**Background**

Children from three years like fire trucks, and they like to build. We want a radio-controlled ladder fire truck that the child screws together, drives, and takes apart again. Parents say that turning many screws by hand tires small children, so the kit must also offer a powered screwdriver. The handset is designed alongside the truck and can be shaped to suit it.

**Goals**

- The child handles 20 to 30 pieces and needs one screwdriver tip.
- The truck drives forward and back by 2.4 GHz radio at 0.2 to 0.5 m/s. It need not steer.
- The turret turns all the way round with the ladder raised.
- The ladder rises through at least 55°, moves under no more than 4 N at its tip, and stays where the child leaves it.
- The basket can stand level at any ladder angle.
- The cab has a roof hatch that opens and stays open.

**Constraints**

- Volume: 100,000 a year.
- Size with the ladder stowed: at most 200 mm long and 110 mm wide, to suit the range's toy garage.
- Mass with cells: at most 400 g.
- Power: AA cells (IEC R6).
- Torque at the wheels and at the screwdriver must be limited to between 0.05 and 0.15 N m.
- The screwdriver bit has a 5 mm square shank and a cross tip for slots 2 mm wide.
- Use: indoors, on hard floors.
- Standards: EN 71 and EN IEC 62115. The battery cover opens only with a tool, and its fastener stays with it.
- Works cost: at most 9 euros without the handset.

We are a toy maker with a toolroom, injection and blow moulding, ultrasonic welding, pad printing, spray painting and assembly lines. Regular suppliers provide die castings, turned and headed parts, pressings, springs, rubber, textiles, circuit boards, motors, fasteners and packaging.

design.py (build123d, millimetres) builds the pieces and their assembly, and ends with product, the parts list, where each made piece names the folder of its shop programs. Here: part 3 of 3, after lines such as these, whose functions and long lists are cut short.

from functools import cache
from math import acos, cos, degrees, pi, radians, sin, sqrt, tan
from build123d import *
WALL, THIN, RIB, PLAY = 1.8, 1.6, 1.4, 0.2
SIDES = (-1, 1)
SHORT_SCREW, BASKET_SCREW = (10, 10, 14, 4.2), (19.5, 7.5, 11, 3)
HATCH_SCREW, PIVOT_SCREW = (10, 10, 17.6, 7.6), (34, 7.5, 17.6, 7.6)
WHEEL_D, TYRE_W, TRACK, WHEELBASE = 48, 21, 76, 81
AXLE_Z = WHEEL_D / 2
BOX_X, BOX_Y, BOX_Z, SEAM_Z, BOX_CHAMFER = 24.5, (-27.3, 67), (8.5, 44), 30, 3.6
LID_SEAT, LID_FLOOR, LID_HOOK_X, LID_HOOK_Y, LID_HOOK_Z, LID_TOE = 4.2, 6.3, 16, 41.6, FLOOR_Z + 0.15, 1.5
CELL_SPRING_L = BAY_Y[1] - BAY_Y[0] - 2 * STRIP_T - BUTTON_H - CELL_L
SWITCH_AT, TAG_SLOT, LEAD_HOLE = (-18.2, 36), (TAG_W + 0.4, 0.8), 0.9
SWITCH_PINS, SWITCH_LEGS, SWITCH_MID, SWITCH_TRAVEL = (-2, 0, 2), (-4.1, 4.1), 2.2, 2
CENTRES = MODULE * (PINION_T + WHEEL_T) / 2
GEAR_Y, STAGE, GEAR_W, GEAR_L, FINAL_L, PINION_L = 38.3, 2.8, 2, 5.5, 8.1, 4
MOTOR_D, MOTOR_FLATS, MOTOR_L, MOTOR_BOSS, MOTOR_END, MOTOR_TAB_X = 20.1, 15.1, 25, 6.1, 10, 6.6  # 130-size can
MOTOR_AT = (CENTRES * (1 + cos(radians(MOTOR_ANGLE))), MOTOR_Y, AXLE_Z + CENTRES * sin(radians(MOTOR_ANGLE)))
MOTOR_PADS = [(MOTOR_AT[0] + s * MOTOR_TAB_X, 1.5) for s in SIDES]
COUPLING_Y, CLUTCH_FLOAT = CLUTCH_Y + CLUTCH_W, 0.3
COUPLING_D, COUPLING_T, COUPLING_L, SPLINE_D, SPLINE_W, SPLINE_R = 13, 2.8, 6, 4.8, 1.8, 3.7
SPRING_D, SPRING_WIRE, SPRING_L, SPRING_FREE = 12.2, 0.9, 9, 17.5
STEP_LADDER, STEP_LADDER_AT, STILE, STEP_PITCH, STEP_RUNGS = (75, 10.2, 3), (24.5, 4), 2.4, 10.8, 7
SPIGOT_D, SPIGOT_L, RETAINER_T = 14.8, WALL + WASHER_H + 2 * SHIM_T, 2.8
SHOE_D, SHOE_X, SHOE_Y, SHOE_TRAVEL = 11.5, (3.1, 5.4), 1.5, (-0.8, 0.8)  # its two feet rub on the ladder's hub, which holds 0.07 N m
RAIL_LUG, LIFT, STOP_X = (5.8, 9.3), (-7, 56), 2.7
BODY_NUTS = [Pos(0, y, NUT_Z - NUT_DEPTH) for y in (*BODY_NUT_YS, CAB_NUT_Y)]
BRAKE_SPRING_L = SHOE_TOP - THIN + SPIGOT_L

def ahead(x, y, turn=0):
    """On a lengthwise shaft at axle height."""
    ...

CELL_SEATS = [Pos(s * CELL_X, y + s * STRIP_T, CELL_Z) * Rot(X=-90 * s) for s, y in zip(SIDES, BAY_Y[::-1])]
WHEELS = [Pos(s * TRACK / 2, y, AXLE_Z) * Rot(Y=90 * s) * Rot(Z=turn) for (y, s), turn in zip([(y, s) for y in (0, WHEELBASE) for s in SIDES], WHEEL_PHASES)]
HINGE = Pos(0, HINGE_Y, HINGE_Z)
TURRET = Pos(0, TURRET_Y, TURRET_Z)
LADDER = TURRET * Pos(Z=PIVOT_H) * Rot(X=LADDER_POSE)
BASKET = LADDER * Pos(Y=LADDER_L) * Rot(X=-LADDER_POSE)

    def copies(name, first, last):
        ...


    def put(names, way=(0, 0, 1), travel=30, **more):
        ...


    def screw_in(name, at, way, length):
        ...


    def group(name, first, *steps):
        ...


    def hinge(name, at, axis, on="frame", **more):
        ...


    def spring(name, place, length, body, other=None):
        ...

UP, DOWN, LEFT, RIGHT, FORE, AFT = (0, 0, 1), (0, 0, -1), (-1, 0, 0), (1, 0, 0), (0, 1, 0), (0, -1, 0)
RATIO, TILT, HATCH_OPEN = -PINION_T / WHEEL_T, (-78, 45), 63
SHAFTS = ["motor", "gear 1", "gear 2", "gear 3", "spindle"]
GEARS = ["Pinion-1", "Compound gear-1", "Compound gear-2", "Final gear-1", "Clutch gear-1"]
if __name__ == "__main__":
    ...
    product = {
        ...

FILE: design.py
        "joints": [
            {"name": "switch", "type": "slide", "on": "frame", "moves": "switch", "at": (*SWITCH_AT, SEAM_Z + SWITCH_MID), "axis": AFT, "range": (0, SWITCH_TRAVEL)},
            hinge("motor", MOTOR_AT, FORE),
            *[hinge(f"gear {k + 1}", (x, GEAR_Y + k * STAGE, AXLE_Z), FORE) for k, x in enumerate((CENTRES, 0, CENTRES))],
            hinge("spindle", (0, BOX_Y[1], AXLE_Z), FORE),
            *[hinge(name, wheel.position, RIGHT) for name, wheel in zip(("left wheel", "right wheel"), WHEELS)],
            hinge("front axle", (0, WHEELBASE, AXLE_Z), RIGHT),
            hinge("turret", TURRET.position, UP, holds_by=["Wave washer-1", "Shim-1"]),
            # Turned away from the cab, the ladder goes on down to -18 degrees and rests on the turret's sill
            hinge("ladder", LADDER.position, RIGHT, "turret", range=LIFT, holds_by=["Brake shoe-1", "Ladder left-1"]),
            {"name": "brake", "type": "slide", "on": "turret", "moves": "brake", "at": TURRET.position, "axis": UP, "range": SHOE_TRAVEL},
            hinge("basket", BASKET.position, RIGHT, "ladder", range=TILT, after={"ladder": LIFT[1]}, holds_by=["Friction pad-1", "Basket-1"]),
            # The hatch falls shut from below 56 degrees; beyond that it is past centre and leans on its stop
            hinge("hatch", HINGE.position, RIGHT, range=(0, HATCH_OPEN), after={"ladder": LIFT[1]}, holds_by="hand"),
        ],

        "stops": [{"joint": "ladder", "at": LIFT[0], "between": ["Ladder left-1", "Hatch-1"]}, {"joint": "ladder", "at": LIFT[1], "between": ["Ladder left-1", "Turret-1"]},
                  *[{"joint": "basket", "at": end, "between": ["Basket-1", "Ladder left-1"]} for end in TILT],
                  {"joint": "hatch", "at": 0, "between": ["Hatch-1", "Cab-1"]}, {"joint": "hatch", "at": HATCH_OPEN, "between": ["Hatch hinge-1", "Cab-1"]}],

        "couples": [
            *[{"follows": follows, "drive": drive, "ratio": RATIO, "between": [GEARS[k + 1], GEARS[k]]}
              for k, (drive, follows) in enumerate(zip(SHAFTS, SHAFTS[1:]))],
            {"follows": "front axle", "drive": "spindle", "ratio": 1, "between": ["Axle bevel-1", "Input bevel-1"]},
        ],
        "rolls": {"along": FORE, "wheels": [[joint, f"Tyre-{k + 1}"] for k, joint in enumerate(("left wheel", "right wheel", "front axle", "front axle"))], "driven_by": "front axle"},
        "followers": [{"joint": "brake", "between": ["Brake shoe-1", "Ladder left-1"], "toward": 1}],
        "springs": [spring("Clutch spring-1", ahead(0, COUPLING_Y + COUPLING_T), SPRING_L, "spindle"),
                    spring("Brake spring-1", TURRET * Pos(Z=-SPIGOT_L), BRAKE_SPRING_L, "turret", "brake"),
                    *[spring(f"Cell spring-{k + 1}", seat, CELL_SPRING_L, "frame") for k, seat in enumerate(CELL_SEATS)]],
        "cables": [{"d": 1, "finish": colour, "through": [["frame", (x, MOTOR_AT[1] - MOTOR_L - 3, MOTOR_AT[2]), AFT], ["frame", (x, y, SEAM_Z), DOWN]]}
                   for (x, y), colour in zip(MOTOR_PADS, ("black rubber", "red rubber"))],
        # Tags and motor leads are soldered and the gears greased before the shells close; bushes and lenses get their glue first
        "order": [
            group("motor", ["Motor-1", "Motor shaft-1"], put("Pinion-1", FORE, 10)),
            group("lay shaft", "Gear pin-1", put("Compound gear-1", AFT, 12), put("Final gear-1", FORE, 12)),
            group("gears", "Spindle-1", put("Clutch spring-1", AFT, 15), put("Clutch coupling-1", AFT, 12), put("Clutch gear-1", AFT, 5),
                  put("Spindle pin-1", AFT, 15), put("Compound gear-2", AFT, 12), put("@lay shaft", RIGHT, 15)),
            group("receiver", "Receiver board-1", put(["Switch body-1", "Switch lever-1"], UP, 6)),
            group("bridge", "Bridge contact-1", put("Cell spring-1", AFT, 5)),
            group("minus", "End contact-2", put("Cell spring-2", FORE, 5)),
            group("module", "Module base-1", *[put(name, DOWN) for name in ("Insert-1", "End contact-1", "@minus", "@bridge")], put("@gears"), put("@motor"), put("@receiver"),
                  put("Module cover-1"), put(copies("Tapping screw", 1, 5)), put(copies("Cell", 1, 2), DOWN),
                  {"put": ["Battery lid-1"], "path": [(0, -LID_TOE - PLAY, 0), (0, 0, -20)]}, put("Captive screw-1", DOWN)),
            group("front axle", "Axle-1", put("Axle bevel-1", RIGHT, 30), put("Sleeve-1", LEFT, 10), put("Sleeve-2", RIGHT, 10), put("Input bevel-1", AFT, 10)),
            group("cab", "Cab-1", put("Nut bush-1", LEFT, 6), put("Nut bush-2", RIGHT, 6), put("Bumper-1", DOWN, 10), put(copies("Tapping screw", 12, 13), DOWN)),
            group("hatch", "Hatch hinge-1", put("Hatch-1"), put("Tapping screw-14", DOWN), put(copies("Beacon lens", 1, 2), UP, 10)),
            group("deck", "Deck-1", put("Turret-1"), put("Nut bush-3", RIGHT, 6),
                  *[put(name, DOWN) for name in ("Brake shoe-1", "Brake spring-1", "Shim-1", "Wave washer-1", "Shim-2", "Turret retainer-1", "Tapping screw-15")]),
            group("ladder", "Ladder right-1", put("Friction pad-1", LEFT, 10), put("Ladder left-1", LEFT, 10), put(copies("Tapping screw", 16, 17), RIGHT, 20)),
            *[group(f"wheel {k}", f"Rim-{k}", put(f"Tyre-{k}", (-s, 0, 0))) for k, s in zip((1, 2, 3, 4), SIDES * 2)],
            {"put": ["Chassis base-1"]}, put("@front axle"), put(copies("Stub axle", 1, 2)), put("Chassis top-1"), put(copies("Tapping screw", 6, 11)),
            put("@cab"), screw_in("Short screw-7", BODY_NUTS[2].position, UP, SHORT_SCREW[0]), put("Rear body-1"),
            *[screw_in(f"Short screw-{k}", nut.position, UP, SHORT_SCREW[0]) for k, nut in zip((5, 6), BODY_NUTS)],
            *[step for k, s, wheel in zip((1, 2, 3, 4), SIDES * 2, WHEELS)
              for step in (put(f"@wheel {k}", (s, 0, 0)), screw_in(f"Short screw-{k}", wheel.position, (s, 0, 0), SHORT_SCREW[0]))],
            put("@hatch"), *[screw_in(f"Hatch screw-{k}", HINGE.position, (s, 0, 0), HATCH_SCREW[0]) for k, s in zip((1, 2), SIDES)],
            put("@deck"), put("@ladder"), screw_in("Pivot screw-1", LADDER.position, LEFT, PIVOT_SCREW[0]),
            put("Basket-1", FORE, 20), screw_in("Basket screw-1", BASKET.position, LEFT, BASKET_SCREW[0]),
            put(copies("Side ladder", 1, 2), AFT, STEP_LADDER[0] + 5),
            put("@module", AFT, 110),  # last, as it has driven the play screws
        ],
        "show": [{"move": {"switch": SWITCH_TRAVEL}, "seconds": 0.3}, {"move": {"motor": -360 * 54}, "seconds": 1.5, "steady": True},
                 {"move": {"ladder": 42, "basket": -42}, "seconds": 1.2}, {"move": {"turret": 120, "hatch": 55}, "seconds": 1.3},
                 {"move": {"turret": 360, "hatch": 0}, "seconds": 1.5}, {"move": {"ladder": 0, "basket": 0}, "seconds": 1}],
        "spec": {"size": [97, 174, 155], "grams": 360, "volts": 3},
    }
